**Background**

Research groups that study joint stiffness need a knee rheometer: a laboratory rig that slowly bends and straightens a relaxed subject's knee and records the resisting moment against the angle. The subject lies on an existing couch, 800 mm wide, with its top 500 mm above the floor and 150 mm free beneath. An existing cabinet supplies 65 V for a 172 W motor and 12 V, 0.5 A for sensors, and records the signals.

We are a small instrument maker. We saw, mill, turn, weld, print and assemble ourselves. Nearby firms do forging, moulding, casting of every kind, sheet metal, extrusion, spinning, gear cutting, joinery, textiles, heat treatment and painting.

**Goals**

- Move either knee from straight to 90° of flexion, at up to 30°/s.
- Record moments up to 7 N·m within 2% of range, and the angle in steps of 0.1° or finer.
- Keep the leg's weight out of the reading.
- Fit adults who measure 380 to 490 mm from knee axis to sole. Shank and foot weigh up to 6 kg.
- Support the thigh with 150 N, at any height from 160 to 270 mm above the couch.

**Constraints**

- The moment on the knee must stay under 20 N·m, even if motor or control fails.
- The operator must be able to stop the rig from either side of the couch, and the subject by hand. One fault may not defeat a stop.
- The knee's centre wanders as it bends. The rig may not force it along the leg.
- The rig must go round the couch without the couch being lifted, and stay within a strip 1.3 m wide.
- Mass 50 kg at most, for two people to carry.
- Indoors, 18 to 25 °C.
- Five a year. Build cost USD 12,000 at most, with no more than USD 5,000 of tooling.

---

## What the leg puts on the rig

The leg is held by a splint whose mount sits 112 mm short of the sole. Legs of 380 to 490 mm therefore put the mount 268 to 378 mm from the knee axis. I give it 222 to 394 mm, so the knee can wander.

- Limit: 20 N·m / 0.222 m = 90 N across the leg.
- Recording: 7 N·m / 0.222 m = 32 N.
- Weight: 60 N × 0.394 m = 24 N·m, tilting the arm.

## Choices that fix the layout

| Question | Taken | Set aside | Why it loses |
|---|---|---|---|
| Plane of motion | Horizontal; subject on one side | Vertical; subject on the back, shank over the couch's end | Gravity adds up to 60 N × 0.2 m = 12 N·m to a 7 N·m signal |
| Frame | Portal across the couch | One column beside it | In the same tube, 200 N at 0.385 m leans 0.5 m of free column by 0.5° |
| Drive | Stepper and 30:1 worm | Stepper on the axis | Its 8 N·m leaves only 1 over the 7 to be recorded, and its full steps are 1.8° |
| Moment limit | Slip clutch | Current limit | A driver fault could give 8 × 30 × 0.55 = 132 N·m |
| Moment sensor | Gauged link at the leg | Torque sensor on the axis | That also reads the arm's inertia and cable drag |
| Gear case | Own casting | Catalogue worm unit | Cheaper to buy, but encoder and stops then need housings of their own |

## Motor to arm

The worm has module 3, the wheel 30 teeth, at 60 mm centres. One full step turns the arm 0.06°. At 20 N·m the motor must give 20 / (30 × 0.55) = 1.2 N·m. At a 2 A setting it holds 8 × 2 / 5.5 = 2.9 N·m. For 30°/s the worm turns at 150 rpm.

Backlash is 0.1 mm at 45 mm radius, or 0.13°. The encoder therefore sits on the arm's spindle: 2,500 lines, read fourfold, give 0.036°. A clutch slip doesn't lose its zero.

The spindle runs through two PTFE-lined bushes in a hollow output shaft. Leg weight, side force and the arm's own weight tilt it with about 50 N·m (estimated). Over bush centres 71 mm apart that is 0.7 kN, or 1.4 MPa on 25 × 20 mm. Taper roller bearings carry the shaft, with shims behind both cups to set mesh and play.

## A limit that needs no electronics

Seven disc springs squeeze a friction washer against each end of the hollow shaft. Slip comes at 2 × 0.3 × 1,380 N × 16.85 mm = 14 N·m, twice what is recorded. With a leg on the arm, the bushes' friction can add 2 × 700 N × 0.1 × 12.5 mm = 1.8 N·m, which makes 15.8; a clutch set to 19 would pass 20. Friction also varies, so shims under the spring bolt's spacer set each clutch to 14 N·m on test.

A cam on the spindle opens a limit switch 3° before its finger meets a stop pin. The pin takes 15.8 / 0.0355 = 445 N, so the clutch slips and the knee is spared. The ring that carries pins and switches locks in three holes for each knee.

## Letting the knee wander

A ball carriage runs free on a size 15 rail under the arm. Under the leg's weight the 50 × 8 mm arm sees 23.6 N·m / 533 mm³ = 44 MPa beside its hub.

The link is a 12 mm bar cut as a double flexure, so that the leg's weight stays out of the force reading. Its four flexures are 3 mm thick. With 90 N at the splint, 139 mm below their middle, they see 90 × 139 / 9 / 36 = 39 MPa, plus 45 × 8 / 18 = 20 MPa. A further gauge reads twist. The knee's moment is force times radius plus twist, whichever strap bears. A magnetic scale gives the radius.

## Round the couch and under the thigh

The tie between the floor feet is screwed on, so the stand closes round the couch. Gas springs bear most of the portal while it is set over 100 mm. Lock pins hold it in steps of 10 mm. The thigh support adds 15 mm each way. Its 15 mm bar carries 150 N over 907 mm: 34 N·m / 315 mm³ = 108 MPa at a screw hole.

## Making five a year

The cost aim rules out dies. Both side covers come from one sand-casting pattern, the splint is bent over a form, and the worm wheel is bought.

| Pieces | Material | Process and what it asks |
|---|---|---|
| Posts, beam, mast | S355 tube, 25 × 3 | Sawn, drilled, welded; vents in closed tubes |
| Floor feet, tie, sleeves | S235 tube | Sawn, drilled, sleeves slotted; welded in one jig with the portal |
| Housing, side covers | Aluminium A356 | Sand cast with draft, then machined |
| Flange, end cover, adapter, lid, stop ring | Aluminium 6061-T6 | Turned; fits cut in one chucking where they must run true |
| Worm, cam, clutch spacer | 42CrMo4, bought tempered | Turned or milled; no quench to bend them |
| Hollow shaft, spindle | Steel C45 | Turned, key seats milled |
| Friction washers | Phenolic laminate | Milled from sheet; pressed faces left as they are |
| Arm | S355 | Laser cut, cranked with 12 mm inner radius |
| Carriage block, link, splint fitting | Aluminium 7075-T6 | Milled; the link's flexures in one set-up |
| Splint; liner and pad | ABS; foam | Strip bent hot; foam cut and the liner formed warm |
| Thigh plate | Plywood | Routed |
| Terminal box, lid | Aluminium 6063-T6, 5052-H32 | Slice of tube; laser-cut sheet |

## Leads

All leads meet in a terminal box behind the drive plate. No two of its eight sockets share size and pins. The one that gives out 65 V has sunk sleeves. The carriage's cable hangs in a loop, clipped at carriage, arm and gearbox. The stop button stands on the mast. It and the subject's switch lie in two normally closed channels.

## Building and servicing

1. Weld stand and portal, fit the gas springs, and lower the portal into its sleeves.
2. On the bench, put wheel and shaft into the housing, pass the worm in, close it, and set the shims.
3. Fit spindle and clutch, test the slip, then add the encoder's disc, lid, stop ring and motor. The encoder's reader is already in the upper cover.
4. Hang the drive on its plate with four M8 screws. Fit arm, link and splint.
5. Plug in the leads, test both stop channels, and calibrate force and twist.

The spindle hangs on the clutch bolt, so the arm must be propped before that bolt is undone. The limit cam is wider than the stop ring's bore. A screw that only pressed on the spindle could let it slide out of the cam, so the cam's screw stands 2 mm deep in a hole in the spindle, and the ring catches both if the prop is forgotten.

## Check against the brief

The model that follows still lacks the link's overload stop and the other knee's set. Both hold up its release.

| Target | Verdict |
|---|---|
| Straight to 90°, either knee | Missed as drawn: one knee has its range, with switches at −2° and 97°, but the other needs a mirrored splint, fitting and stay, not yet drawn |
| 30°/s | To be tested |
| Under 20 N·m | To be tested on each clutch: 14 + 1.8 = 15.8 with a leg on the arm |
| 7 N·m within 2%; weight kept out | To be tested by calibration |
| Angle steps of 0.1° | Met: 0.036° |
| Knee to sole 380–490 mm | Met: 334–545 mm |
| No force along the leg | To be tested; slide drag estimated under 1 N |
| 6 kg leg, 150 N thigh | To be tested under load |
| Thigh 160–270 mm above couch | Met: 151–281 mm |
| Couch | Met: 895 mm between the bosses on the feet, tie 87 mm high, bracket 33 mm above the top at its lowest |
| Strip of 1.3 m | Met: 1,028 mm over the lock pins; about 1,170 mm with the knee bent to the stop and the splint fully out |
| 50 kg | Met: estimated at 36 kg; the parts add up to about 40 |
| 65 V, 172 W; 12 V, 0.5 A | Met: motor rated so; sensors need 0.3 A |
| Stops | To be tested |
| 18–25 °C | To be tested |
| USD 12,000; tooling 5,000 | Not costed: parts and tooling must be priced before release; served by the shared pattern, welded tube, bent splint and bought wheel |

Weak spots:

- The link has no overload stop. With the calf strap alone bearing at the slide's inner stop, 15.8 N·m puts about 160 N and 20 N·m of twist on it. A 300 N pull along the leg as well would take it past its yield of 503 MPa. All three straps must be closed, and the carriage block must get a stop that catches the splint fitting before the link yields, in twist and along the leg. Its gap has to be worked out, so that it never touches while recording.
- The leg twists the beam: 16 N·m × 0.465 m / 2,600 N·m² = 0.003 rad, and the posts add 16 × 0.56 / 4,200 = 0.002. That lets 60 × 0.2 × 0.005 = 0.06 N·m of weight into the reading, out of the 0.14 that 2% allows. Calibration with a weight on the splint must show that the whole error stays within that; if not, the beam and posts need a stiffer tube.

design.py (build123d, millimetres) builds the pieces and their assembly, and ends with product, the parts list, where each made piece names the folder of its shop programs. Its other words: bodies: what moves as one, the first standing still; joins: how the copies of a body hold; joints: a tree, each at 0 in the pose drawn; after: joints that move first; holds_by: the pair that keeps a setting, or hand, or load; stops: copies that meet at the end of a range; couples: gears, screws, belts and cables; followers: pushed along until they touch; cables: drawn only; order: each copy with the way it comes from, and how far; show: about six seconds of the product at work; comes_out: pulls right out; carries: the load of its use; yearly: how many are made in a year; spec: the ratings, loads, sizes and flows of such a product; drives: what moves each axis; tools: tool points with their payload. Part 1 of 4:

FILE: design.py
"""Knee rheometer: a stepper and a 30:1 worm gear swing an arm over a knee; a gauged link on a free slide carries the shank."""
import functools
import math

from build123d import *


# ---------------------------------------------------------------- axes
GEAR_Z = 1133  # the worm's plane above the floor
THIGH_TURN = -21  # the thigh's line through the knee axis; the other knee takes the same angle the other way
STRAIGHT = 180 + THIGH_TURN  # where the arm points with the leg straight
FLEXION = 71  # the arm stands this far from the straight leg
STOPS = (-5, 100)  # flexion at the two stop pins; a limit switch opens 3 degrees before each
SWING = (STOPS[1] - STOPS[0]) / 2
LINK_R = 297  # knee axis to the link
STAND_TRAVEL = (-30, 70)
SUPPORT_TRAVEL = 15  # each way

# ---------------------------------------------------------------- threads
PITCH = {2: 0.4, 3: 0.5, 4: 0.7, 5: 0.8, 6: 1, 8: 1.25, 10: 1.5}
CLEAR = {2: 2.4, 3: 3.4, 4: 4.5, 5: 5.5, 6: 6.6, 8: 9, 10: 10.5, 12: 12.5}
TAP_DRILL = {2: 1.6, 3: 2.5, 4: 3.3, 5: 4.2, 6: 5, 8: 6.8, 10: 8.5}
SINK = 2.24  # countersink for ISO 10642, in diameters
POINT = 140  # drill point
WASHER = (16, 8.4, 1.6)  # ISO 7089 M8

# ---------------------------------------------------------------- portal
TUBE, TUBE_WALL, TUBE_R = 25, 3, 4
PORTAL_X, MAST_Y, BEAM_TOP, PORTAL_SPAN = 137.5, 92.5, 1000, 980
POST_Y = (MAST_Y - (PORTAL_SPAN - TUBE) / 2, MAST_Y + (PORTAL_SPAN - TUBE) / 2)
CAP_T = 3
VENT = 5  # lets the air out of a tube that is welded shut
POST_FOOT = 300
POST_L = BEAM_TOP - CAP_T - POST_FOOT
BEAM_L = PORTAL_SPAN - 2 * TUBE
MAST_L, MAST_SADDLE = 400, 2
STUB_L, STUB_Y = 37, 16
TRAVEL_PIN, TRAVEL_PIN_UP = (6, 32), 30  # above the post's foot; it rides on the gas spring
MAST_SCREWS = (30, 95, 160)  # above the beam
MAST_NUT = (16, 10, MAST_SCREWS[0] + MAST_SCREWS[-1])  # it stands on the beam, in line with the holes
MAST_CABLE, MAST_CABLE_D = 230, 8  # the stop button's lead runs inside the mast and leaves its back here
STATION, STATION_WALL, STATION_SCREWS = (68, 27, 53), 2.5, [(20, 27), (-20, -27)]  # stop station: square, base, height
STATION_PLATE_T, STATION_WAY, STATION_ENTRY, STATION_CONTACTS_Z = 4, 20, 16, 22  # the nut bar goes in through the plate

# ---------------------------------------------------------------- stand
BASE, BASE_WALL = 40, 2
BASE_L, BASE_X, BASE_Z = 700, 20, 62
LEVELLER_IN = 35
SLEEVE, SLEEVE_WALL, SLEEVE_TOP = 30, 2, 500
SLEEVE_FOOT = BASE_Z + BASE / 2
SLEEVE_L = SLEEVE_TOP - SLEEVE_FOOT
SLEEVE_SLOT_W = 6.8  # the travel pin runs in it
SLEEVE_SLOT = tuple(POST_FOOT + TRAVEL_PIN_UP + t - SLEEVE_FOOT for t in STAND_TRAVEL)
SLEEVE_SLOT_ENTRY = 6  # one wall's slot runs this much higher, so that the pin goes in with the gas spring at full length; the other wall is the stop
LOCK_HOLE, LOCK_PULL = 8.1, 55
SLEEVE_LOCKS, POST_LOCKS = (455, 425), range(355, 476, 20)  # above the floor; together they give steps of 10
KNOB_DOWN = 25  # below a sleeve's mouth
GUSSET, GUSSET_T, GUSSET_TOE = 130, 5, 15
BOSS_D, BOSS_H = 20, 10
TIE_PLATE, TIE_SCREWS = (110, 50, 5), (-40, 40)  # the tie is unscrewed to bring the stand round the couch
TIE_L = PORTAL_SPAN - TUBE - BASE - 2 * (BOSS_H + TIE_PLATE[2])
# A gas spring in each sleeve bears its post's share of the portal, about 175 and 125 N, so that it stays where it is left.
GAS_SPRING, GAS_STROKE, GAS_FORCES = (15, 6, 305), 120, {"Near": 150, "Far": 110}  # tube, rod, length between the eyes
GAS_EYE, GAS_EYE_END, GAS_BODY = (12, 6.1, 6), 16, 150
ANCHOR_PIN, ANCHOR_PIN_UP = (6, 35), 16  # above the sleeve's foot

# ---------------------------------------------------------------- thigh support
BAR, BAR_TOP = 15, 678
BRACKET_T = 5
BRACKET_Y = POST_Y[0] + TUBE / 2
BRACKET_FOOT, BRACKET_H = 578, 120
BRACKET_BOLTS = (606, 670)
OUTER_CHEEK, INNER_CHEEK = (85, 98), (73, 120)
BRACKET_NUT = (14, 10, 84)
POST_SPACER, POST_SPACER_HOLE = (12.8, 8.5, TUBE - TUBE_WALL), 13
BAR_START = BRACKET_Y + 20
BAR_L = POST_Y[1] - SLEEVE / 2 - BAR_START
BAR_SEAT, BAR_SEAT_L, BAR_SCREWS = 16, 55, (12, 40)  # the seat spaces the welded cheeks, so that the painted bar drops in between them
BRACKET_W = BAR_SEAT + 2 * BRACKET_T
COLLAR_L, COLLAR_TOP = 60, 684
THIGH_PLATE, THIGH_PLATE_R, THIGH_EDGE_R = (250, 160, 12), 55, 4
THIGH_R = 188  # knee axis to the middle of the plate
THIGH_SINK = 1  # the heads lie under the surface
THIGH_SCREWS = [(0, v) for v in (-60, -43, 43, 60)]
SEAT, SEAT_SHIFT, SEAT_PITCH = (100, 140, 6), -25, 40  # the seat is screwed to the bar in one of two places, one for each knee

# ---------------------------------------------------------------- worm gear
CENTRES, MODULE, TEETH = 60, 3, 30
WHEEL_PD = TEETH * MODULE
WORM_PD = 2 * CENTRES - WHEEL_PD
LEAD = math.pi * MODULE
BACKLASH = 0.1  # 0.13 degrees at the arm; the centres may close by 0.14, and spigots, bores and run-out take 0.08
WORM_TIP, WORM_ROOT, WORM_L, WORM_NECK = WORM_PD + 2 * MODULE, WORM_PD - 2.5 * MODULE, 56, 21.5
WORM_SHOULDER, WORM_COLLAR, WORM_END = 50, 6, 110
WORM_BORE, WORM_DRILL, WORM_KEYWAY_L, WORM_RELIEF = 19.07, 18, 27, (25, 6)  # for the motor's 3/4 inch shaft
WHEEL_D, WHEEL_W, WHEEL_BORE = 99, 24, 42
# taper roller bearings: bore, outside, width, inner ring, outer ring, roller, rollers, lean, apex, apex to roller
RACE_ANGLE = 13.856
INPUT_BEARING = (30, 62, 17.25, 16, 14, 7.5, 16, 11.927, -100.123, 111.295)  # 30206
END_BEARING = (25, 52, 16.25, 15, 13, 6.3, 16, 11.921, -82.886, 93.196)  # 30205
OUTPUT_BEARING = (40, 68, 19, 19, 14.5, 6.6, 22, 12.358, -114.304, 126.157)  # 32008
END_SHIM = (51.8, 42, 1)  # DIN 988, stacked at assembly in steps of 0.05 for 0.02 to 0.07 of end play in the worm
# A stack of shim rings lies behind each output cup: the lower brings the wheel's throat into the worm's plane, the upper leaves 0 to 0.05 of end play.
OUTPUT_SHIM = (67.8, 55, 1)  # DIN 988, stacked at assembly in steps of 0.05 and gauged with the covers tight on their gaskets
TIGHT, PRESS, SLIP = 0.025, 0.04, 0.04  # bearing journals n6, press fits, spigots
INPUT_SEAL, OUTPUT_SEAL = (30, 47, 7), (40, 55, 7)  # DIN 3760 AS
WHEEL_KEY, SPINDLE_KEY, MOTOR_KEY = (8, 7, 20, 4), (6, 6, 14, 3.5), (4.76, 4.76, 19, 2.7)  # width, height, length, depth in the shaft; DIN 6885 and ANSI B17.1
KEY_ROOM = 0.3

# ---------------------------------------------------------------- housing
DRAFT, DRUM_DRAFT, CAST_R = 1.5, 1.2, 4
DRUM_D, DRUM_HALF = 148, 46
BARREL_D, BARREL_X = 90, (-103, 78)
GEAR_ROOM_D, WORM_ROOM_D, WORM_ROOM_HALF = 108, 56, 46
BEARING_SEAT_END = {-1: WORM_ROOM_HALF, 1: WORM_ROOM_HALF - 2}  # from the middle, toward the motor and away from it
SUMP_R, SUMP_HALF = 64, 27  # the room widens behind the wheel
COVER_SEAT_D, COVER_SEAT_DEEP, COVER_PLAY = 112, 7, 0.06  # seat and spigot are turned, H7/f7
COVER_PCD, COVER_THREAD = 132, 11
END_PCD, END_THREAD = 74, 13
PAD_W, PAD_Y = 18, 77  # for the plugs; the gears are packed in a synthetic grease that doesn't run, and have no vent
PLUG_Z, PLUG_D, PLUG_PITCH = 21, 10, 1
HOUSING_CLIP_Z, HOUSING_CLIP_THREAD = -8, 6.5
GASKET_T = 0.5
END_GASKET = (88, 62.5)
RATING_PLATE, RATING_PLATE_X, RATING_PLATE_UP = (44, 27, 0.5), -65, 8  # length, degrees round the barrel, thickness; its upper edge in degrees above the worm's plane

# ---------------------------------------------------------------- side covers, in heights above the worm's plane
COVER_D, COVER_T = 152, 8
COVER_Z = DRUM_HALF + GASKET_T
COVER_TOP = COVER_Z + COVER_T
SCREW_BOSS_D, SCREW_BOSS_H = 14, 2.5
DOME_D, DOME_TOP = 104, 62
RIB_W, RIB_END, RIB_ANGLES = 12, 73, (22.5, -22.5, -67.5, -112.5, -157.5, 157.5)
SOLE_Y, FOOT_T, FOOT_TOP, FOOT_IN = 105, 10, 89, 33
FOOT_GUSSET_T, FOOT_GUSSET_START = 7, 38
FOOT_SKIM, FOOT_SKIM_D, FOOT_SKIM_X, FOOT_SKIM_Z = 2.5, 14, (48, 84), 60  # the washers' faces are milled
FOOT_BOLT = (60, 72)
SPIGOT_Z, BEARING_BOSS_D = 41, 82
OUTPUT_SHOULDER = 15
BEARING_BACK = OUTPUT_SHOULDER + OUTPUT_BEARING[2]
BEARING_FLOOR = BEARING_BACK + OUTPUT_SHIM[2]
BEARING_MOUTH = BEARING_BACK - OUTPUT_BEARING[4] - 0.5
CAGE_ROOM, SHAFT_WAY = (62, 2), 46
SEAL_Z = BEARING_BACK + CAGE_ROOM[1] + OUTPUT_SEAL[2] + 0.5
POCKET_D, POCKET_Z, POCKET_THREAD = 86, 46, 5.5  # a dry room for encoder or limit switches
LID_D, LID_T, LID_HOLE, LID_SPIGOT = 102, 3.5, 39, 1.5
LID_PCD, LID_THREAD, LID_CABLE_R, LID_CABLE_D = 94, 8, 38.5, 6
READER_R, READER_ANGLE, READER, READER_SCREWS = 32, 45, (24, 14, 5.5), 18  # its eye lies under the code disc's track

# ---------------------------------------------------------------- stop ring, in heights above the lower cover's face
RING_T, RING_SPIGOT, RING_PLAY = 3.8, 8, 0.1
RING_TURN, RING_STEP = STRAIGHT + sum(STOPS) / 2, 7.5  # where the middle between its pins points
RING_SETTINGS = sorted(180 + side * (RING_TURN - 180 + k * RING_STEP) for side in (1, -1) for k in range(3))
RING_LOCK, RING_LOCK_HOLE, RING_LOCK_PULL = 102, 4.2, 10.5  # where the thumb screw stands round the knee axis
RING_GUIDES, RING_SLOT_W, SHOULDER = (210, 330), 4.4, 4  # two shoulder screws in slots keep it on
RING_CABLE = (32, 240)  # radius and angle
SWITCH_R, SWITCH_ANGLE, SWITCH_PITCH, SWITCH_T = 32.4, 22, 13, 5.3
PLUNGER, PLUNGER_TRAVEL, SWITCH_PINS = (-2.8, 7.2), 2.1, (4, -5)  # it opens at 0.8, and at the stop pin the cam presses 1.4
STOP_PIN, STOP_PIN_SEAT, STOP_PIN_DEEP, STOP_PIN_R = (6, 14), 5.98, 8, 35.5

# ---------------------------------------------------------------- input side
FLANGE_D, FLANGE_T, FLANGE_NECK = 160, 9, (96, 2.5)  # rim and register of IEC B5; the holes are the motor's
REGISTER_D, REGISTER_DEEP, FLANGE_BORE = 110, 3.5, 40
FLANGE_H = FLANGE_NECK[1] + FLANGE_T
FLANGE_X = BARREL_X[0] - GASKET_T
FLANGE_SPIGOT = -FLANGE_X - WORM_SHOULDER - INPUT_BEARING[2]
INPUT_CAGE_ROOM = (54, 3)
END_COVER_D, END_COVER_T, END_COVER_ROOM = 88, 5, (44, 10)
END_COVER_X = BARREL_X[1] + GASKET_T
END_COVER_SPIGOT = END_COVER_X - WORM_SHOULDER - END_BEARING[2] - END_SHIM[2]
ADAPTER_T = 10
MOTOR_X = FLANGE_X - FLANGE_H - ADAPTER_T
MOTOR, MOTOR_L, MOTOR_FRONT, MOTOR_REAR, MOTOR_NOTCH = 110, 75, 10, 16, 19
MOTOR_HOLES, MOTOR_PILOT, MOTOR_SHAFT = 88.9, 55.5, (19.05, 40)  # NEMA 42
MOTOR_KEY_Z = 28
MOTOR_YOKE, MOTOR_GAP, MOTOR_STACK = 92, 60, (-52, -17)
MOTOR_BEARING, MOTOR_BEARING_Z = (20, 47, 14), (-15, -71)

# ---------------------------------------------------------------- output and slip clutch, in heights above the worm's plane
HOLLOW_HALF, HOLLOW_BORE, HOLLOW_COLLAR = 46, 25, 50  # the bore is that of its two bushes
CLUTCH_BUSH_D, CLUTCH_BUSH_L, CLUTCH_BUSH_SUNK = 28, 20, 0.5  # ISO 3547 in an H7 seat; their dry PTFE lining bears the arm's tilt while the clutch slips
FRICTION = (38, 25.3, 1.5)
CLUTCH_Z = HOLLOW_HALF + FRICTION[2]
CLUTCH_D, SLEEVE_END, SPINDLE_TOP, SPINDLE_THREAD = 38, 69, 66, 19
SPINDLE_KEY_Z = 57
SPRING_CAP_D, SPRING_CAP_H, SPRING_ROOM, SPRING_CAP_HOLE = 32, 14.5, (28.5, 12.5), 14.5
DISC, DISC_CONE, DISC_SET, DISCS = (28, 14.2, 1.5), 0.65, 0.22, 7  # DIN 2093 A, each pressed to 1,380 N; 0.1 of wear costs 6 %
DISC_H = DISC[2] + DISC_CONE - DISC_SET
DISC_Z = SLEEVE_END + SPRING_CAP_H - SPRING_ROOM[1]
# The bolt is tightened hard on a spacer, which sets the springs; its foot is shimmed until the bare arm slips at 14 N m both ways, which stays under 20 with a leg on it.
CLUTCH_SHIM = (16, 10, 1.5)  # DIN 988, stacked at the slip test in steps of 0.05, to 2.8 at most; a thicker stack slips sooner
CLUTCH_SPACER_Z = SPINDLE_TOP + CLUTCH_SHIM[2]
CLUTCH_SPACER_D, CLUTCH_SPACER_L, CLUTCH_FLANGE = 14, DISC_Z + DISCS * DISC_H - CLUTCH_SPACER_Z, (22, 1.5)
SPINDLE_STEP, SPINDLE_NECK = -67, 31
HUB_D, HUB_TOP, HUB_BORE, HUB_SPIGOT = 33, -76, 20, (27, 1.5)
HUB_KEY_Z = -88
SPINDLE_END, SPINDLE_NUT, HUB_WASHER = -113, (12, 1), (26, 12.5, 4)  # M12 x 1
LASER, LASER_WAY_D, LASER_WAY_Z = (6, 18), 4, -71.5
CAM_T, CAM_R, CAM_LOBE_R, CAM_RAMP, CAM_FINGER, CAM_FLAT = 6, 24, 26.7, 10, (39, 8), 17
CAM_LOBE = 180 - SWITCH_ANGLE - SWING
CAM_SCREW_IN = 2  # the cam's screw stands this deep in the spindle, so that the stop ring catches both
STOP_PIN_ANGLE = SWING + math.degrees(math.asin((CAM_FINGER[1] + STOP_PIN[0]) / 2 / STOP_PIN_R))
CODE_DISC, CODE_DISC_Z, CODE_DISC_SEAT = (68, 0.6), 53, 41  # it lies on a shoulder, 1.5 over the reader

# ---------------------------------------------------------------- arm; x runs outward, y toward the calf
ARM_W, ARM_T, ARM_TOP, ARM_ENDS = 50, 8, -100, (-22, 436)
CRANK_X, CRANK_DROP, CRANK_ANGLE, CRANK_R = 120, 20, 25, 12
RAIL_Z = ARM_TOP - CRANK_DROP - ARM_T
RAIL_X, RAIL_L, RAIL_W, RAIL_WAIST, RAIL_PITCH, RAIL_SINK = 308, 260, 15, 11, 60, 5.3  # profile rail 15
RAIL_SCREWS = [RAIL_X + k * RAIL_PITCH for k in range(-2, 3)]
CARRIAGE, CARRIAGE_STEEL, CARRIAGE_GAP, CARRIAGE_HOLES = (61.4, 34, 28), 39.4, 4.3, 26
STOP_SLEEVE = (7, 4.3, 6)
SLIDE_TRAVEL = (RAIL_SCREWS[0] + (7 + CARRIAGE[0]) / 2 - LINK_R, RAIL_SCREWS[-1] - (7 + CARRIAGE[0]) / 2 - LINK_R)
END_BLOCK = (8, 16, 16)
END_BLOCK_X = RAIL_X - (RAIL_L + END_BLOCK[0]) / 2
ARM_CLIP_X, ARM_CLIP_TILT, ARM_CLIP_THREAD = 105, 40, 7
SCALE, SCALE_X = (200, 6, 1.4), 308

# ---------------------------------------------------------------- carriage block and link, in heights above the ball carriage's face
BLOCK_Z = RAIL_Z - CARRIAGE[2]
BLOCK_L, BLOCK_Y, BLOCK_FLOOR, BLOCK_POSTS = 74, (-37, 23), 10, 21
BLOCK_ROOM, BLOCK_NOTCH, BLOCK_NOTCH_Z = 62, 18, 6
SIDE_SCREWS, SIDE_THREAD = (34, 13), 8
SIDE_T, SIDE_GAP, SIDE_STEP = 4, 0.2, 3
TAIL_W, TAIL_T, TAIL_END, TAIL_R = 13, 6, -27, 8
CELL_WINDOW, CELL_WINDOW_R = (19, 16), 3.3
CELL, CELL_ENDS, CELL_SCREWS = 12, (-1, -85), (-5.5, -21, -65, -79)
CELL_EYE, CELL_EYES, CELL_SLOT = 6, (-35, -51), 5
CELL_FRONT, POST_FRONT = BLOCK_Y[1] - TAIL_T, BLOCK_Y[1] - SIDE_STEP
GAUGE, SOLDER_TERMINAL = (8, 7, 0.3), (20, 10, 1.6)
TWIST_GAUGE_Z = sum(CELL_EYES) / 2
READER_PLATE_T, READER_PLATE_TOP = 3, 37
SCALE_HEAD, SCALE_HEAD_SCREWS = (30, 10, 10), 20
SCALE_Z = CARRIAGE[2] + ARM_T / 2
BLOCK_CLIP, BLOCK_TERMINAL, BLOCK_LEAD = (-28, -20), (-2, -28), (22, -32, 4)
FITTING_W, FITTING_TOP, FITTING_Z, FITTING_Y, FITTING_SCREWS = 17, -59, (-97, -117), (15, 60), (34, 44)
TAB_T, TAB_ROOT_R, TAB_CORNER_R = 10, 1.5, 1  # 90 N and the leg's weight give 76 MPa at its lower screw and 42 at its root
STAY_W, STAY_T, STAY_R, STAY_START, STAY_DROP = 16, 5, 7.5, 25, 52

# ---------------------------------------------------------------- splint; x runs to the heel, y out of the calf band
# The other knee takes a mirrored splint on a fitting and stay of its own; only one set is drawn
SPLINT_ROLL, SPLINT_RISE = 22, 4
SPLINT_W, SPLINT_T, LINER_T = 60, 5, STAY_T
SPLINT_START, HEEL_START, HEEL_ANGLE, HEEL_EASE, HEEL_L, HEEL_R, SOLE_L = -187, 48, 16, 30, 43, 14, 175
STRAP_W, STRAP_T, STRAP_GAP = 35, 1.5, 0.6  # the hooks stand in the gap between two layers
ANKLE_STRAP_X, CALF_STRAP_X, FOOT_STRAP_Y = 29, -123, -128
# The stay's paddle lies in a pocket of the liner, under an unbroken pad, and is screwed on under both leg straps
PADDLE_X, PADDLE_W, PADDLE_NOTCH, PADDLE_R, PAD_T = (-120, 65), 44, (25, 22), 5, 5  # the notch spares the Achilles tendon
SPLINT_SHIFT = 40  # a second set of holes sets the splint this much further out, for up to 545 mm from knee to sole
SPLINT_SCREW_IN, SPLINT_SCREW_Z = 9, (16, -16)  # from a strap's middle
SPLINT_SCREWS = [(x, z) for x in (ANKLE_STRAP_X - SPLINT_SCREW_IN, CALF_STRAP_X + SPLINT_SCREW_IN) for z in SPLINT_SCREW_Z]
SPLINT_BUSH_D, SPLINT_BUSH_FLANGE = 7, (11, STRAP_T)  # the screws clamp these bushes, not the plastic
# what each strap goes round, as circles (x, y, r), then its free end (turn, length, slant)
ANKLE_STRAP = [(-49, 0, 38)], (-45, 38, 30)
CALF_STRAP = [(-59, 0, 48)], (48, 75, 8)
FOOT_STRAP = [(-18, 12, 17), (-26, -14, 20)], (10, 8, 0)

# ---------------------------------------------------------------- drive plate and terminal box, in x and height above the worm's plane
PLATE_T = 10
PLATE_BACK = SOLE_Y + PLATE_T
BEAM_Z = BEAM_TOP - GEAR_Z
PLATE_OUTLINE = [(-78, 100), (-78, 39), (42, 39), (42, -39), (-78, -39), (-78, -89), (66, -89), (66, -146), (PORTAL_X - TUBE / 2 - 1, -146),
                 (PORTAL_X - TUBE / 2 - 1, BEAM_Z + 5), (PORTAL_X + TUBE / 2, BEAM_Z + 5), (PORTAL_X + TUBE / 2, 50), (114, 50), (97, 100)]
PLATE_CABLE, PLATE_LOWER_CABLE, PLATE_CABLE_D = (112, -86), (0, -70), 20  # the plugs pass these holes, and split sleeves close them
BOX, BOX_WALL, BOX_AT, BOX_LID_T = (80, 120, 65), 3, (85, -11), 2
BOX_SCREWS = (66, 106)
EARTH_AT, EARTH_WASHER, EARTH_LUG_T = (0, 49), (8, 4.3, 0.5), 0.75  # in the box, on a bare spot of the plate
BOARD, BOARD_SCREWS, BOARD_LIFT = (64, 82, 1.6), (54, 72), 6
GX = {12: (9.5, 6.5, 9.6, 12.2), 16: (11.5, 7.5, 13.2, 16.5), 20: (13, 8.5, 17, 20.5)}  # sockets by their thread: front, back, bore, hole
GX_PLUG = {12: (15, 13, 34, 5), 16: (19, 17, 39, 7), 20: (23.5, 21, 45, 10)}  # ring, body, length, cable
# Every lead enters by the wall, so that the lid comes off bare. Place, way out, thread and pins; no two are alike
SOCKET_Z, POWER_Y, TOP_X = 38, 34, -15
SOCKETS = {"motor": ((-BOX[0] / 2, POWER_Y, SOCKET_Z), (-1, 0, 0), 20, 5), "signal": ((-BOX[0] / 2, 0, SOCKET_Z), (-1, 0, 0), 20, 14),
           "hand": ((-BOX[0] / 2, -32, SOCKET_Z), (-1, 0, 0), 12, 4), "motor lead": ((BOX[0] / 2, POWER_Y, SOCKET_Z), (1, 0, 0), 20, 4),
           "limits": ((BOX[0] / 2, -2, SOCKET_Z), (1, 0, 0), 12, 3), "laser": ((BOX[0] / 2, -30, SOCKET_Z), (1, 0, 0), 12, 2),
           "encoder": ((TOP_X, BOX[1] / 2, 49), (0, 1, 0), 12, 6), "cuff": ((6, -BOX[1] / 2, SOCKET_Z), (0, -1, 0), 16, 8)}
OUTLET, GX_SHROUD = "motor lead", 1  # this socket gives out 65 V, so it is of the reverse kind: it has the sleeves and its plug the pins
GLAND = ((TOP_X, BOX[1] / 2, 22), (0, 1, 0))  # for the stop button's lead
PLUGS = {"signal": (-13, -3), "cuff": (6, -35), "encoder": (2, 24), "limits": (19, -2), "laser": (19, -24), "stop": (-15, 24), "hand": (-15, -29)}  # on the board

UP = (Align.CENTER, Align.CENTER, Align.MIN)
DOWN = (Align.CENTER, Align.CENTER, Align.MAX)


# ================================================================ helpers
def sin(degrees):
    return math.sin(math.radians(degrees))


def cos(degrees):
    return math.cos(math.radians(degrees))


def tan(degrees):
    return math.tan(math.radians(degrees))


def polar(radius, degrees):
    return radius * cos(degrees), radius * sin(degrees)


def bolt_circle(diameter, count, start=0):
    return [polar(diameter / 2, start + 360 * k / count) for k in range(count)]


def corners(width, height):
    return [(a * width / 2, b * height / 2) for a, b in ((1, 1), (-1, 1), (-1, -1), (1, -1))]


def facing(point, way):
    """A place whose z points the given way."""
    return Plane(origin=point, z_dir=way).location


def chamfered(points):
    """A closed outline in which a third number breaks that corner."""
    out = []
    for before, here, after in zip(points[-1:] + points[:-1], points, points[1:] + points[:1]):
        if len(here) == 2:
            out.append(here)
            continue
        for other in (before, after):
            share = here[2] / math.dist(here[:2], other[:2])
            out.append((here[0] + (other[0] - here[0]) * share, here[1] + (other[1] - here[1]) * share))
    return out


def half_section(points):
    """The sketch of a turned piece from (radius, z, chamfer)."""
    with BuildSketch(Plane.XZ) as sketch:
        Polygon(*chamfered(points), align=None)
    return sketch.sketch


def tube_section(width, wall, height=None):
    with BuildSketch() as sketch:
        RectangleRounded(width, height or width, TUBE_R)
        RectangleRounded(width - 2 * wall, (height or width) - 2 * wall, TUBE_R - wall, mode=Mode.SUBTRACT)
    return sketch.sketch


def drill_depth(size, thread):
    """How deep the tap drill's full diameter goes under a blind thread."""
    return thread + 2 * PITCH[size]


def point_length(diameter):
    return diameter / 2 / tan(POINT / 2)


def drilled(diameter, depth):
    """The room of a blind hole, from z = 0 down."""
    with BuildPart() as room:
        revolve(half_section([(0, 0), (diameter / 2, 0), (diameter / 2, -depth), (0, -depth - point_length(diameter))]), Axis.Z)
    return room.part


@functools.cache
def tapped(size, thread):
    """The room of a blind metric thread, from z = 0 down."""
    with BuildPart() as room:
        Cylinder(size / 2, thread, align=DOWN)
        add(drilled(TAP_DRILL[size], drill_depth(size, thread)))
    return room.part


def countersunk(size, depth, sunk=0):
    with BuildPart() as room:
        rim, bore = SINK * size / 2 + sunk, CLEAR[size] / 2
        revolve(half_section([(0, 0), (rim, 0), (bore, bore - rim), (bore, -depth), (0, -depth)]), Axis.Z)
    return room.part


def key_seat(key, radius, z):
    """The room of a key that lies along z in a shaft, on its +x side."""
    with BuildPart() as room:
        with BuildSketch(Plane.YZ.offset(radius - key[3])):
            with Locations((0, z)):
                SlotOverall(key[2], key[0], rotation=90)
        extrude(amount=key[1])
    return room.part


def keyway_reach(key, bore):
    return round(bore / 2 - key[3] + key[1] + KEY_ROOM, 1)


def keyway(key, bore, z0, z1):
    with BuildPart() as room:
        with Locations((0, 0, z0)):
            Box(keyway_reach(key, bore), key[0], z1 - z0, align=(Align.MIN, Align.CENTER, Align.MIN))
    return room.part


def walk(start, heading, steps, thickness):
    """Points and headings along the middle of a strip; a step is a length, or a bend (degrees to the left, inner radius)."""
    (x, y), stations = start, [(start, heading)]
    for step in steps:
        if isinstance(step, tuple):
            radius = math.copysign(step[1] + thickness / 2, step[0])
            x, y = x + radius * (sin(heading + step[0]) - sin(heading)), y - radius * (cos(heading + step[0]) - cos(heading))
            heading += step[0]
        else:
            x, y = x + step * cos(heading), y + step * sin(heading)
        stations.append(((x, y), heading))
    return stations


def strip_edge(start, heading, steps, thickness, plane=Plane.XY):
    """The sketch of a bent strip, seen along its bends."""
    stations = walk(start, heading, steps, thickness)
    with BuildSketch(plane) as sketch:
        with BuildLine():
            sides = [[Vector(p) + Vector(polar(side * thickness / 2, h + 90)) for p, h in stations] for side in (1, -1)]
            for points in sides:
                for step, a, b, (_, h) in zip(steps, points, points[1:], stations):
                    TangentArc(a, b, tangent=polar(1, h)) if isinstance(step, tuple) else Line(a, b)
            Line(sides[0][0], sides[1][0])
            Line(sides[0][-1], sides[1][-1])
        make_face()
    return sketch.sketch


# ================================================================ stand
TIE_HOLES = [PORTAL_X + x - BASE_X + BASE_L / 2 for x in TIE_SCREWS]  # through both walls, so that one tube serves either side


def make_foot_tube():
    with BuildPart() as tube:
        extrude(tube_section(BASE, BASE_WALL), amount=BASE_L)
        with Locations(*[facing((0, -BASE / 2, z), (0, -1, 0)) for z in (LEVELLER_IN, BASE_L - LEVELLER_IN)]):
            Hole(CLEAR[8] / 2, 2 * BASE_WALL)
        with Locations(*[facing((0, 0, z), (1, 0, 0)) for z in TIE_HOLES]):
            Hole(CLEAR[8] / 2)
    return tube.part


def make_tie_plate():
    with BuildPart() as plate:
        with BuildSketch():
            RectangleRounded(*TIE_PLATE[:2], 5)
            with Locations(*[(x, 0) for x in TIE_SCREWS]):
                Circle(CLEAR[8] / 2, mode=Mode.SUBTRACT)
        extrude(amount=TIE_PLATE[2])
    return plate.part


def make_tie_tube():
    with BuildPart() as tube:
        extrude(tube_section(BASE, BASE_WALL), amount=TIE_L)
        with Locations(facing((0, -BASE / 2, TIE_L / 2), (0, -1, 0))):
            Hole(VENT / 2, 2 * BASE_WALL)
    return tube.part


def sleeve_slot(side):
    """The slot in the wall on this side of x; the travel pin goes in from -x."""
    foot, top = SLEEVE_SLOT[0], SLEEVE_SLOT[1] + (SLEEVE_SLOT_ENTRY if side < 0 else 0)
    with BuildSketch(Plane.YZ) as slot:
        with Locations((0, (foot + top) / 2)):
            SlotOverall(top - foot + TRAVEL_PIN[0], SLEEVE_SLOT_W, rotation=90)
    return slot.sketch


def make_stand_sleeve():
    with BuildPart() as tube:
        extrude(tube_section(SLEEVE, SLEEVE_WALL), amount=SLEEVE_L)
        with Locations(facing((SLEEVE / 2, 0, SLEEVE_L - KNOB_DOWN), (1, 0, 0))):
            Hole(CLEAR[8] / 2, 2 * SLEEVE_WALL)
        for side in (-1, 1):
            extrude(sleeve_slot(side), amount=side * SLEEVE / 2, mode=Mode.SUBTRACT)
        with Locations(*[facing((0, 0, z - SLEEVE_FOOT), (0, 1, 0)) for z in SLEEVE_LOCKS]):
            Hole(LOCK_HOLE / 2)
        with Locations(facing((0, 0, ANCHOR_PIN_UP), (0, 1, 0))):
            Hole(ANCHOR_PIN[0] / 2)
    return tube.part


def make_stand_gusset():
    with BuildPart() as gusset:
        with BuildSketch():
            Polygon((10, 0), (GUSSET, 0), (GUSSET, GUSSET_TOE), (GUSSET_TOE, GUSSET), (0, GUSSET), (0, 10), align=None)
        extrude(amount=GUSSET_T)
    return gusset.part


BOSS_OUTSIDE = [(BOSS_D / 2, BOSS_H, 0.5), (BOSS_D / 2, 0)]


def make_threaded_boss():
    with BuildPart() as boss:
        revolve(half_section([(4, BOSS_H), *BOSS_OUTSIDE, (4, 0)]), Axis.Z)  # M8
    return boss.part


# ================================================================ portal
def make_far_post():
    with BuildPart() as post:
        extrude(tube_section(TUBE, TUBE_WALL), amount=POST_L)
        with Locations(facing((0, 0, TRAVEL_PIN_UP), (1, 0, 0))):
            Hole(TRAVEL_PIN[0] / 2)
        with Locations(*[facing((0, 0, z - POST_FOOT), (0, 1, 0)) for z in POST_LOCKS]):
            Hole(LOCK_HOLE / 2)
    return post.part


def make_near_post():
    with BuildPart() as post:
        add(make_far_post())
        with Locations(*[facing((0, TUBE / 2, z - POST_FOOT), (0, 1, 0)) for z in BRACKET_BOLTS]):
            CounterBoreHole(CLEAR[8] / 2, POST_SPACER_HOLE / 2, 2 * TUBE_WALL)
    return post.part


def make_post_spacer():
    """Stands between the post's walls, so that a bracket bolt can't crush the tube."""
    return ring(*POST_SPACER)


def make_beam():
    with BuildPart() as beam:
        extrude(tube_section(TUBE, TUBE_WALL), amount=BEAM_L)
        with Locations(facing((0, -TUBE / 2, BEAM_L / 2), (0, -1, 0))):
            Hole(VENT / 2, 2 * TUBE_WALL)
    return beam.part


def make_mast():
    with BuildPart() as mast:
        extrude(tube_section(TUBE, TUBE_WALL).moved(Pos(0, 0, -MAST_SADDLE)), amount=MAST_L + MAST_SADDLE)
        with BuildSketch(Plane.XZ):
            RectangleRounded(TUBE, TUBE, TUBE_R, align=(Align.CENTER, Align.MAX))
        extrude(amount=TUBE, both=True, mode=Mode.SUBTRACT)
        with Locations(*[facing((0, TUBE / 2, z), (0, 1, 0)) for z in MAST_SCREWS]):
            Hole(CLEAR[8] / 2, 2 * TUBE_WALL)
        with Locations(facing((0, TUBE / 2, MAST_CABLE), (0, 1, 0))):
            Hole(MAST_CABLE_D / 2, 2 * TUBE_WALL)
    return mast.part


def station_plate_blank():
    with BuildSketch() as blank:
        RectangleRounded(STATION[0], STATION[0], 5)
        RectangleRounded(STATION_WAY, STATION_WAY, 1, mode=Mode.SUBTRACT)
    return blank.sketch


def make_station_plate():
    with BuildPart() as plate:
        extrude(station_plate_blank(), amount=STATION_PLATE_T)
        with Locations(*STATION_SCREWS):
            Hole(2)  # M4
    return plate.part


def make_stub():
    with BuildPart() as stub:
        extrude(tube_section(TUBE, TUBE_WALL), amount=STUB_L)
        with Locations(facing((0, -TUBE / 2, STUB_L / 2), (0, -1, 0))):
            Hole(VENT / 2, 2 * TUBE_WALL)
    return stub.part


def make_tube_cap():
    with BuildPart() as cap:
        with BuildSketch():
            RectangleRounded(TUBE, TUBE, TUBE_R)
        extrude(amount=CAP_T)
    return cap.part


def nut_bar(size, holes):
    """A flat bar along z with M8 threads through its y."""
    with BuildPart() as bar:
        Box(*size)
        with Locations(*[facing((0, 0, z - sum(holes) / len(holes)), (0, 1, 0)) for z in holes]):
            Hole(4)
    return bar.part


def make_mast_nut_bar():
    return nut_bar(MAST_NUT, MAST_SCREWS)


def plate_threads():
    """The tapped holes of the drive plate: (size, x, y)."""
    return ([(8, x, y) for x, y in corners(2 * FOOT_BOLT[0], 2 * FOOT_BOLT[1])]
            + [(size, BOX_AT[0] + x, BOX_AT[1] + y) for size, grid in ((4, BOX_SCREWS), (3, BOARD_SCREWS)) for x, y in corners(*grid)]
            + [(4, BOX_AT[0] - EARTH_AT[0], BOX_AT[1] + EARTH_AT[1])])


def drive_plate_blank():
    with BuildSketch() as blank:
        Polygon(*PLATE_OUTLINE, align=None)
        fillet(blank.vertices(), 2)
        with Locations(PLATE_CABLE, PLATE_LOWER_CABLE):
            Circle(PLATE_CABLE_D / 2, mode=Mode.SUBTRACT)
    return blank.sketch


def make_drive_plate():
    with BuildPart() as piece:
        extrude(drive_plate_blank(), amount=PLATE_T, dir=(0, 0, 1))
        with Locations(*[(PORTAL_X, BEAM_Z + z) for z in MAST_SCREWS]):
            Hole(CLEAR[8] / 2)
        for size, x, y in plate_threads():
            with Locations((x, y)):
                Hole(size / 2)
    return piece.part


# ================================================================ thigh support
def make_bracket_web():
    with BuildPart() as web:
        with BuildSketch():
            Rectangle(BRACKET_W, BRACKET_H, align=(Align.CENTER, Align.MIN))
            with Locations(*[(0, z - BRACKET_FOOT) for z in BRACKET_BOLTS]):
                SlotOverall(2 * SUPPORT_TRAVEL + 8, CLEAR[8], rotation=90, mode=Mode.SUBTRACT)
        extrude(amount=BRACKET_T)
    return web.part


def cheek(size):
    with BuildPart() as piece:
        with BuildSketch() as sketch:
            Rectangle(*size, align=(Align.MIN, Align.MIN))
            fillet(sketch.vertices().group_by(Axis.X)[-1], 3)
        extrude(amount=BRACKET_T)
    return piece.part


def make_outer_cheek():
    return cheek(OUTER_CHEEK)


def make_inner_cheek():
    return cheek(INNER_CHEEK)


def make_bracket_nut_bar():
    return nut_bar(BRACKET_NUT, BRACKET_BOLTS)


SEAT_BOLTS = [side * (PORTAL_X * tan(-THIGH_TURN) + k * SEAT_PITCH) for side in (-1, 1) for k in (0, 1)]  # in y; the first stands on the thigh's line
SEAT_PIVOT = PORTAL_X / cos(THIGH_TURN) - THIGH_R
SEAT_HOLES = [(SEAT_PIVOT, 0), *[(SEAT_PIVOT - SEAT_PITCH * sin(THIGH_TURN), side * SEAT_PITCH * cos(THIGH_TURN)) for side in (-1, 1)]]
BAR_HOLES = [*BAR_SCREWS, *[y - BAR_START for y in SEAT_BOLTS]]


def square_bar(width, length, hole, places):
    with BuildPart() as bar:
        Box(width, width, length, align=UP)
        with Locations(*[facing((0, 0, z), (0, 1, 0)) for z in places]):
            Hole(hole / 2)
    return bar.part


def make_bar_seat():
    return square_bar(BAR_SEAT, BAR_SEAT_L, 6, BAR_SCREWS)  # M6


def make_support_bar():
    return square_bar(BAR, BAR_L, CLEAR[6], BAR_HOLES)


def make_support_sleeve():
    with BuildPart() as tube:
        extrude(tube_section(SLEEVE, SLEEVE_WALL), amount=COLLAR_L)
        with Locations(facing((-SLEEVE / 2, 0, COLLAR_L - KNOB_DOWN), (-1, 0, 0))):
            Hole(CLEAR[8] / 2, 2 * SLEEVE_WALL)
    return tube.part


def thigh_seat_blank():
    with BuildSketch() as blank:
        with Locations((SEAT_SHIFT, 0)):
            RectangleRounded(*SEAT[:2], 15)
    return blank.sketch


def make_thigh_seat():
    with BuildPart() as seat:
        extrude(thigh_seat_blank(), amount=SEAT[2])
        with Locations(*THIGH_SCREWS):
            Hole(2.5)  # M5
        with Locations(*SEAT_HOLES):
            Hole(3)  # M6
    return seat.part


def make_thigh_plate():
    with BuildPart() as board:
        with BuildSketch():
            RectangleRounded(*THIGH_PLATE[:2], THIGH_PLATE_R)
        extrude(amount=THIGH_PLATE[2])
        fillet(board.edges().group_by(Axis.Z)[-1], THIGH_EDGE_R)
        with Locations(*[(x, y, THIGH_PLATE[2]) for x, y in THIGH_SCREWS]):
            add(countersunk(5, THIGH_PLATE[2], THIGH_SINK), mode=Mode.SUBTRACT)
    return board.part


# ================================================================ gearbox
def worm_plane(x):
    """Across the worm's axis, looking along +x."""
    return Plane((x, -CENTRES, 0), (0, 1, 0), (1, 0, 0))


@functools.cache
def housing_skin():
    """Drum, barrel and plug pad as the sand forms them, longer than their machined faces."""
    high = DRUM_HALF + 12
    waist, rim = [DRUM_D / 2 + (DRUM_HALF - z) * tan(DRUM_DRAFT) for z in (0, high)]
    with BuildPart() as skin:
        Cylinder(rim - 0.05, 2 * high, rotation=(0, 0, 90))
        with BuildSketch(worm_plane(BARREL_X[0] - 12).rotated((180, 0, 0))):
            Circle(BARREL_D / 2)
        extrude(amount=BARREL_X[1] - BARREL_X[0] + 24)
        fillet(skin.edges().filter_by(GeomType.BSPLINE), CAST_R)
        revolve(half_section([(0, -high), (rim, -high), (waist, 0), (rim, high), (0, high)]), Axis.Z)
        with BuildSketch() as pad:
            half, front, root = PAD_W / 2, PAD_Y + 4, DRUM_D / 2 - 8
            Polygon((half, front), (-half, front), (-half - 15, root), (half + 15, root), align=None)
            fillet(pad.vertices().group_by(Axis.Y)[-1], CAST_R)
        extrude(pad.sketch, amount=high, dir=(0, 0, 1), taper=DRAFT)
        extrude(pad.sketch, amount=high, dir=(0, 0, -1), taper=DRAFT)
    return skin.part


@functools.cache
def housing_room():
    """What the core leaves free for wheel, worm and grease."""
    with BuildPart() as room:
        with BuildSketch(Plane.XZ) as sump:
            Rectangle(SUMP_R, 2 * SUMP_HALF, align=(Align.MIN, Align.CENTER))
            fillet(sump.vertices().group_by(Axis.X)[-1], 10)
        revolve(axis=Axis.Z, revolution_arc=180)
        fillet(room.faces().filter_by(Plane.XZ)[0].edges(), CAST_R)
        Cylinder(GEAR_ROOM_D / 2, 2 * DRUM_HALF + 8)
        with BuildSketch(worm_plane(BARREL_X[0] - 5)):
            Circle(WORM_ROOM_D / 2)
        extrude(amount=WORM_ROOM_HALF - BARREL_X[0] + 5)
        fillet(room.edges().filter_by(GeomType.CIRCLE).filter_by(lambda e: abs(e.radius - WORM_ROOM_D / 2) < 0.01).sort_by(Axis.X)[-1], CAST_R)
    return room.part


def make_housing():
    with BuildPart() as housing:
        add(housing_skin())
        with Locations((BARREL_X[0], PAD_Y, 0)):
            Box(BARREL_X[1] - BARREL_X[0], 2 * DRUM_D, 2 * DRUM_HALF, align=(Align.MIN, Align.MAX, Align.CENTER), mode=Mode.INTERSECT)
        add(housing_room(), mode=Mode.SUBTRACT)
        for side in (1, -1):
            face = Plane((0, 0, side * DRUM_HALF), (1, 0, 0), (0, 0, side))
            with Locations(face):
                add(chamfered_bore(COVER_SEAT_D, COVER_SEAT_DEEP), mode=Mode.SUBTRACT)
                with Locations(*bolt_circle(COVER_PCD, 8)):
                    add(tapped(6, COVER_THREAD), mode=Mode.SUBTRACT)
            with Locations(facing((0, PAD_Y, side * PLUG_Z), (0, 1, 0))):
                Cylinder(PLUG_D / 2, PAD_Y - GEAR_ROOM_D / 2, align=DOWN, mode=Mode.SUBTRACT)  # M10 x 1
        for x, way, bearing in ((BARREL_X[0], -1, INPUT_BEARING), (BARREL_X[1], 1, END_BEARING)):
            with Locations(Plane((x, -CENTRES, 0), (0, 1, 0), (way, 0, 0))):
                add(chamfered_bore(bearing[1], abs(x) - BEARING_SEAT_END[way]), mode=Mode.SUBTRACT)
                with Locations(*bolt_circle(END_PCD, 4)):
                    add(tapped(5, END_THREAD), mode=Mode.SUBTRACT)
        with Locations(facing((0, PAD_Y, HOUSING_CLIP_Z), (0, 1, 0))):
            add(tapped(4, HOUSING_CLIP_THREAD), mode=Mode.SUBTRACT)
    return housing.part


def chamfered_bore(diameter, depth, lead=0.5):
    """The room of a flat-bottomed seat with its lead-in, from z = 0 down."""
    with BuildPart() as room:
        revolve(half_section([(0, 0), (diameter / 2 + lead, 0), (diameter / 2, -lead), (diameter / 2, -depth), (0, -depth)]), Axis.Z)
    return room.part

def cover_casting(stock=0):
    """A side cover with its two feet as the sand forms it; stock stands on the faces that are machined."""
    parting, sole = COVER_Z - stock, SOLE_Y + stock + 1.5
    foot_face = SOLE_Y - FOOT_T - FOOT_SKIM
    with BuildPart() as cover:
        with BuildSketch(Plane.XY.offset(parting)):
            Circle(COVER_D / 2)
            Rectangle(COVER_D, sole, align=(Align.CENTER, Align.MIN))
        extrude(amount=COVER_TOP - parting, taper=DRAFT)
        with BuildSketch(Plane.XZ) as hub:
            mouth, dome, boss, spigot = BEARING_MOUTH - stock, DOME_D / 2, BEARING_BOSS_D / 2, COVER_SEAT_D / 2 + stock
            Polygon((0, mouth), (boss - stock / 22, mouth), (boss + 1, SPIGOT_Z), (spigot, SPIGOT_Z), (spigot + 0.3, parting), (dome + 6, parting), (dome + 6, COVER_TOP),
                    (dome + 2, COVER_TOP), (dome - stock / 4, DOME_TOP + stock), (0, DOME_TOP + stock), align=None)
            fillet(hub.vertices().filter_by(lambda v: (round(v.X), round(v.Y, 1)) in ((boss + 1, SPIGOT_Z), (dome + 2, COVER_TOP))), CAST_R - 1)
        revolve(axis=Axis.Z)
        with Locations((0, 0, COVER_TOP)):
            with PolarLocations(COVER_PCD / 2, 8):
                Cone(SCREW_BOSS_D / 2 + 0.4, SCREW_BOSS_D / 2 - 0.1 - stock / 5, SCREW_BOSS_H + stock, align=UP)
        with Locations(*[Rot(0, 0, angle) for angle in RIB_ANGLES]):
            add(cover_rib())
        foot = cover_foot(foot_face, sole)
        add(foot)
        mirror(foot, about=Plane.YZ)
    return cover.part


@functools.cache
def cover_rib():
    """A rib along x that falls from the dome to the rim."""
    with BuildPart() as rib:
        for x, height in ((DOME_D / 2 - 4, DOME_TOP - COVER_TOP), (RIB_END, 1.5)):
            with BuildSketch(Plane.YZ.offset(x)):
                with Locations((0, COVER_TOP - 1)):
                    Trapezoid(RIB_W + 2, height + 1, 76, align=(Align.CENTER, Align.MIN))
        loft()
    return rib.part


def cover_foot(face, sole):
    """The foot on the +x side: its pad, and the gusset that runs down to the dome."""
    with BuildPart() as foot:
        with BuildSketch(Plane.XY.offset(COVER_TOP)):
            edge, back, inner = COVER_D / 2 - 0.3, sole - 0.3, FOOT_IN + FOOT_GUSSET_T
            Polygon((FOOT_IN, back), (FOOT_IN, FOOT_GUSSET_START), (inner, FOOT_GUSSET_START - 6), (inner, face), (edge, face), (edge, back), align=None)
        extrude(amount=FOOT_TOP - COVER_TOP, dir=(0, 0, 1), taper=DRAFT)
        with BuildSketch(Plane.YZ):
            Polygon((FOOT_GUSSET_START - 8, DOME_TOP - 5), (face, FOOT_TOP), (FOOT_GUSSET_START - 8, FOOT_TOP), align=None)
        extrude(amount=inner, dir=(1, 0, 0), mode=Mode.SUBTRACT)
        fillet(foot.edges().filter_by(Axis.Y).group_by(Axis.Z)[-1].sort_by(Axis.X)[-1], CAST_R)
    return foot.part


COVER_SPIGOT_R = (COVER_SEAT_D - COVER_PLAY) / 2
COVER_BORE = [(OUTPUT_BEARING[1] / 2, BEARING_MOUTH, 0.5), (OUTPUT_BEARING[1] / 2, BEARING_FLOOR), (CAGE_ROOM[0] / 2, BEARING_FLOOR),
              (CAGE_ROOM[0] / 2, BEARING_BACK + CAGE_ROOM[1]), (OUTPUT_SEAL[1] / 2, BEARING_BACK + CAGE_ROOM[1], 0.5), (OUTPUT_SEAL[1] / 2, SEAL_Z),
              (SHAFT_WAY / 2, SEAL_Z), (SHAFT_WAY / 2, POCKET_Z), (POCKET_D / 2, POCKET_Z), (POCKET_D / 2, DOME_TOP, 0.5)]
READER_PLACE = Rot(0, 0, READER_ANGLE - 90) * Pos(0, READER_R, POCKET_Z)
READER_HOLES = [tuple((READER_PLACE * Pos(x, 0)).position)[:2] for x in (-READER_SCREWS / 2, READER_SCREWS / 2)]
LID_SCREWS, LID_CABLE = bolt_circle(LID_PCD, 3, RING_GUIDES[0]), polar(LID_CABLE_R, READER_ANGLE)
LOCK_THREAD_AT = polar(LID_PCD / 2, 180 - RING_LOCK)  # the lower cover lies turned over


def make_side_cover():
    with BuildPart() as cover:
        add(cover_casting())
        split(bisect_by=Plane.XZ.offset(-SOLE_Y))
        with BuildSketch(Plane.XY.offset(FOOT_SKIM_Z)):
            with Locations(*[(side * sum(FOOT_SKIM_X) / 2, SOLE_Y - FOOT_T - FOOT_SKIM_D / 2) for side in (1, -1)]):
                SlotCenterToCenter(FOOT_SKIM_X[1] - FOOT_SKIM_X[0], FOOT_SKIM_D)
        extrude(amount=FOOT_TOP, mode=Mode.SUBTRACT)
        spigot = COVER_SPIGOT_R
        revolve(half_section([(spigot - 0.5, SPIGOT_Z), (spigot, SPIGOT_Z + 0.5), (spigot, COVER_Z), (spigot + 2, COVER_Z), (spigot + 2, SPIGOT_Z)]), Axis.Z, mode=Mode.SUBTRACT)
        revolve(half_section([(0, 0), (BEARING_BOSS_D / 2, 0), (BEARING_BOSS_D / 2, BEARING_MOUTH), *COVER_BORE, (DOME_D / 2, DOME_TOP), (0, FOOT_TOP)]), Axis.Z, mode=Mode.SUBTRACT)
        with Locations(*[(x, y, COVER_TOP + SCREW_BOSS_H) for x, y in bolt_circle(COVER_PCD, 8)]):
            Cylinder(SCREW_BOSS_D / 2, FOOT_TOP, align=UP, mode=Mode.SUBTRACT)
            Hole(CLEAR[6] / 2, 2 * COVER_T)
        with Locations(*[facing((side * FOOT_BOLT[0], SOLE_Y, FOOT_BOLT[1]), (0, 1, 0)) for side in (1, -1)]):
            Hole(CLEAR[8] / 2, FOOT_T + 1)
        with Locations(*[(x, y, DOME_TOP) for x, y in LID_SCREWS]):
            add(tapped(3, LID_THREAD), mode=Mode.SUBTRACT)
        with Locations((*LOCK_THREAD_AT, DOME_TOP)):
            add(tapped(4, LID_THREAD), mode=Mode.SUBTRACT)
        with Locations(*[(x, y, POCKET_Z) for x, y in READER_HOLES]):
            add(tapped(2, POCKET_THREAD), mode=Mode.SUBTRACT)
    return cover.part


LID_OUTSIDE = [((POCKET_D - 0.1) / 2, -LID_SPIGOT, 0.4), ((POCKET_D - 0.1) / 2, 0), (LID_D / 2, 0), (LID_D / 2, LID_T, 0.5)]
LID_INSIDE = [(LID_HOLE / 2, LID_T, 0.4), (LID_HOLE / 2, -LID_SPIGOT, 0.4)]


def make_sensor_lid():
    with BuildPart() as lid:
        revolve(half_section(LID_OUTSIDE + LID_INSIDE), Axis.Z)
        with Locations(*[(x, y, LID_T) for x, y in LID_SCREWS]):
            add(countersunk(3, LID_T), mode=Mode.SUBTRACT)
        with Locations(LID_CABLE):
            Hole(LID_CABLE_D / 2)
    return lid.part


RING_OUTSIDE = [(DOME_D / 2, -RING_T, 0.5), (DOME_D / 2, 0), ((POCKET_D - RING_PLAY) / 2, 0), ((POCKET_D - RING_PLAY) / 2, RING_SPIGOT, 0.5)]
RING_INSIDE = [(LID_HOLE / 2, RING_SPIGOT, 0.4), (LID_HOLE / 2, -RING_T, 0.4)]
RING_HOLES = [polar(LID_PCD / 2, RING_LOCK - setting) for setting in RING_SETTINGS]
SWITCH_PLACES = [Rot(0, 0, 180 + a) * Pos(SWITCH_R, -PLUNGER[0], RING_SPIGOT) * Rot(0, 0, 90) for a in (SWITCH_ANGLE, -SWITCH_ANGLE)]
SWITCH_HOLES = [tuple((place * Pos(x, 0)).position)[:2] for place in SWITCH_PLACES for x in (-SWITCH_PITCH / 2, SWITCH_PITCH / 2)]
STOP_PINS = [polar(STOP_PIN_R, a) for a in (STOP_PIN_ANGLE, -STOP_PIN_ANGLE)]


def ring_slot(guide):
    with BuildSketch() as slot:
        with BuildLine(mode=Mode.PRIVATE) as middle:
            CenterArc((0, 0), LID_PCD / 2, guide - RING_SETTINGS[-1], RING_SETTINGS[-1] - RING_SETTINGS[0])
        SlotArc(middle.edge(), RING_SLOT_W)
    return slot.sketch


def make_stop_ring():
    with BuildPart() as piece:
        revolve(half_section(RING_OUTSIDE + RING_INSIDE), Axis.Z)
        for guide in RING_GUIDES:
            extrude(ring_slot(guide), amount=RING_T, dir=(0, 0, -1), mode=Mode.SUBTRACT)
        with Locations(*RING_HOLES):
            Hole(RING_LOCK_HOLE / 2)
        with Locations(polar(*RING_CABLE)):
            Hole(LID_CABLE_D / 2)
        with Locations(*[(x, y, RING_SPIGOT) for x, y in SWITCH_HOLES]):
            add(tapped(3, POCKET_THREAD), mode=Mode.SUBTRACT)
        with Locations(*[(x, y, RING_SPIGOT) for x, y in STOP_PINS]):
            add(drilled(STOP_PIN_SEAT, STOP_PIN_DEEP), mode=Mode.SUBTRACT)
    return piece.part


RATING_PLATE_START, RATING_PLATE_STEPS = ((BARREL_D + RATING_PLATE[2]) / 2, 0), [(RATING_PLATE[1], BARREL_D / 2)]


def make_rating_plate():
    with BuildPart() as plate:
        extrude(strip_edge(RATING_PLATE_START, 90, RATING_PLATE_STEPS, RATING_PLATE[2]), amount=RATING_PLATE[0] / 2, both=True)
    return plate.part


def gasket(outside, inside, holes, size):
    with BuildPart() as piece:
        with BuildSketch():
            Circle(outside / 2)
            Circle(inside / 2, mode=Mode.SUBTRACT)
            with Locations(*holes):
                Circle(CLEAR[size] / 2, mode=Mode.SUBTRACT)
        extrude(amount=GASKET_T)
    return piece.part


def make_cover_gasket():
    return gasket(DRUM_D, COVER_SEAT_D + 0.5, bolt_circle(COVER_PCD, 8), 6)


def make_end_gasket():
    return gasket(*END_GASKET, bolt_circle(END_PCD, 4), 5)


FLANGE_SEAL_Z = -FLANGE_SPIGOT + INPUT_CAGE_ROOM[1] + INPUT_SEAL[2] + 0.5
FLANGE_OUTSIDE = [((INPUT_BEARING[1] - SLIP) / 2, -FLANGE_SPIGOT, 0.5), ((INPUT_BEARING[1] - SLIP) / 2, 0), (FLANGE_NECK[0] / 2, 0), (FLANGE_NECK[0] / 2, FLANGE_NECK[1]),
                  (FLANGE_D / 2, FLANGE_NECK[1], 1), (FLANGE_D / 2, FLANGE_H, 0.5)]
FLANGE_INSIDE = [(REGISTER_D / 2, FLANGE_H, 0.5), (REGISTER_D / 2, FLANGE_H - REGISTER_DEEP), (FLANGE_BORE / 2, FLANGE_H - REGISTER_DEEP, 0.5), (FLANGE_BORE / 2, FLANGE_SEAL_Z),
                 (INPUT_SEAL[1] / 2, FLANGE_SEAL_Z), (INPUT_SEAL[1] / 2, INPUT_CAGE_ROOM[1] - FLANGE_SPIGOT, 0.5),
                 (INPUT_CAGE_ROOM[0] / 2, INPUT_CAGE_ROOM[1] - FLANGE_SPIGOT), (INPUT_CAGE_ROOM[0] / 2, -FLANGE_SPIGOT)]


def make_input_flange():
    with BuildPart() as flange:
        revolve(half_section(FLANGE_OUTSIDE + FLANGE_INSIDE), Axis.Z)
        with Locations(*[(x, y, FLANGE_H - REGISTER_DEEP) for x, y in bolt_circle(END_PCD, 4)]):
            add(countersunk(5, FLANGE_H), mode=Mode.SUBTRACT)
        with Locations(*corners(MOTOR_HOLES, MOTOR_HOLES)):
            Hole(CLEAR[8] / 2)
    return flange.part


ADAPTER_OUTSIDE = [((REGISTER_D - SLIP) / 2, 0.5 - REGISTER_DEEP, 0.5), ((REGISTER_D - SLIP) / 2, 0), (FLANGE_D / 2, 0, 0.5), (FLANGE_D / 2, ADAPTER_T, 0.5)]
ADAPTER_INSIDE = [((MOTOR_PILOT + 0.05) / 2, ADAPTER_T, 0.5), ((MOTOR_PILOT + 0.05) / 2, 0.5 - REGISTER_DEEP, 0.5)]


def make_motor_adapter():
    with BuildPart() as adapter:
        revolve(half_section(ADAPTER_OUTSIDE + ADAPTER_INSIDE), Axis.Z)
        with Locations(*corners(MOTOR_HOLES, MOTOR_HOLES)):
            Hole(CLEAR[8] / 2)
    return adapter.part


END_COVER_OUTSIDE = [((END_BEARING[1] - SLIP) / 2, -END_COVER_SPIGOT, 0.5), ((END_BEARING[1] - SLIP) / 2, 0), (END_COVER_D / 2, 0), (END_COVER_D / 2, END_COVER_T, 1)]
END_COVER_INSIDE = [(0, END_COVER_T), (0, END_COVER_ROOM[1] - END_COVER_SPIGOT), (END_COVER_ROOM[0] / 2, END_COVER_ROOM[1] - END_COVER_SPIGOT), (END_COVER_ROOM[0] / 2, -END_COVER_SPIGOT)]


def make_end_cover():
    with BuildPart() as cover:
        revolve(half_section(END_COVER_OUTSIDE + END_COVER_INSIDE), Axis.Z)
        with Locations(*bolt_circle(END_PCD, 4)):
            Hole(CLEAR[5] / 2)
    return cover.part
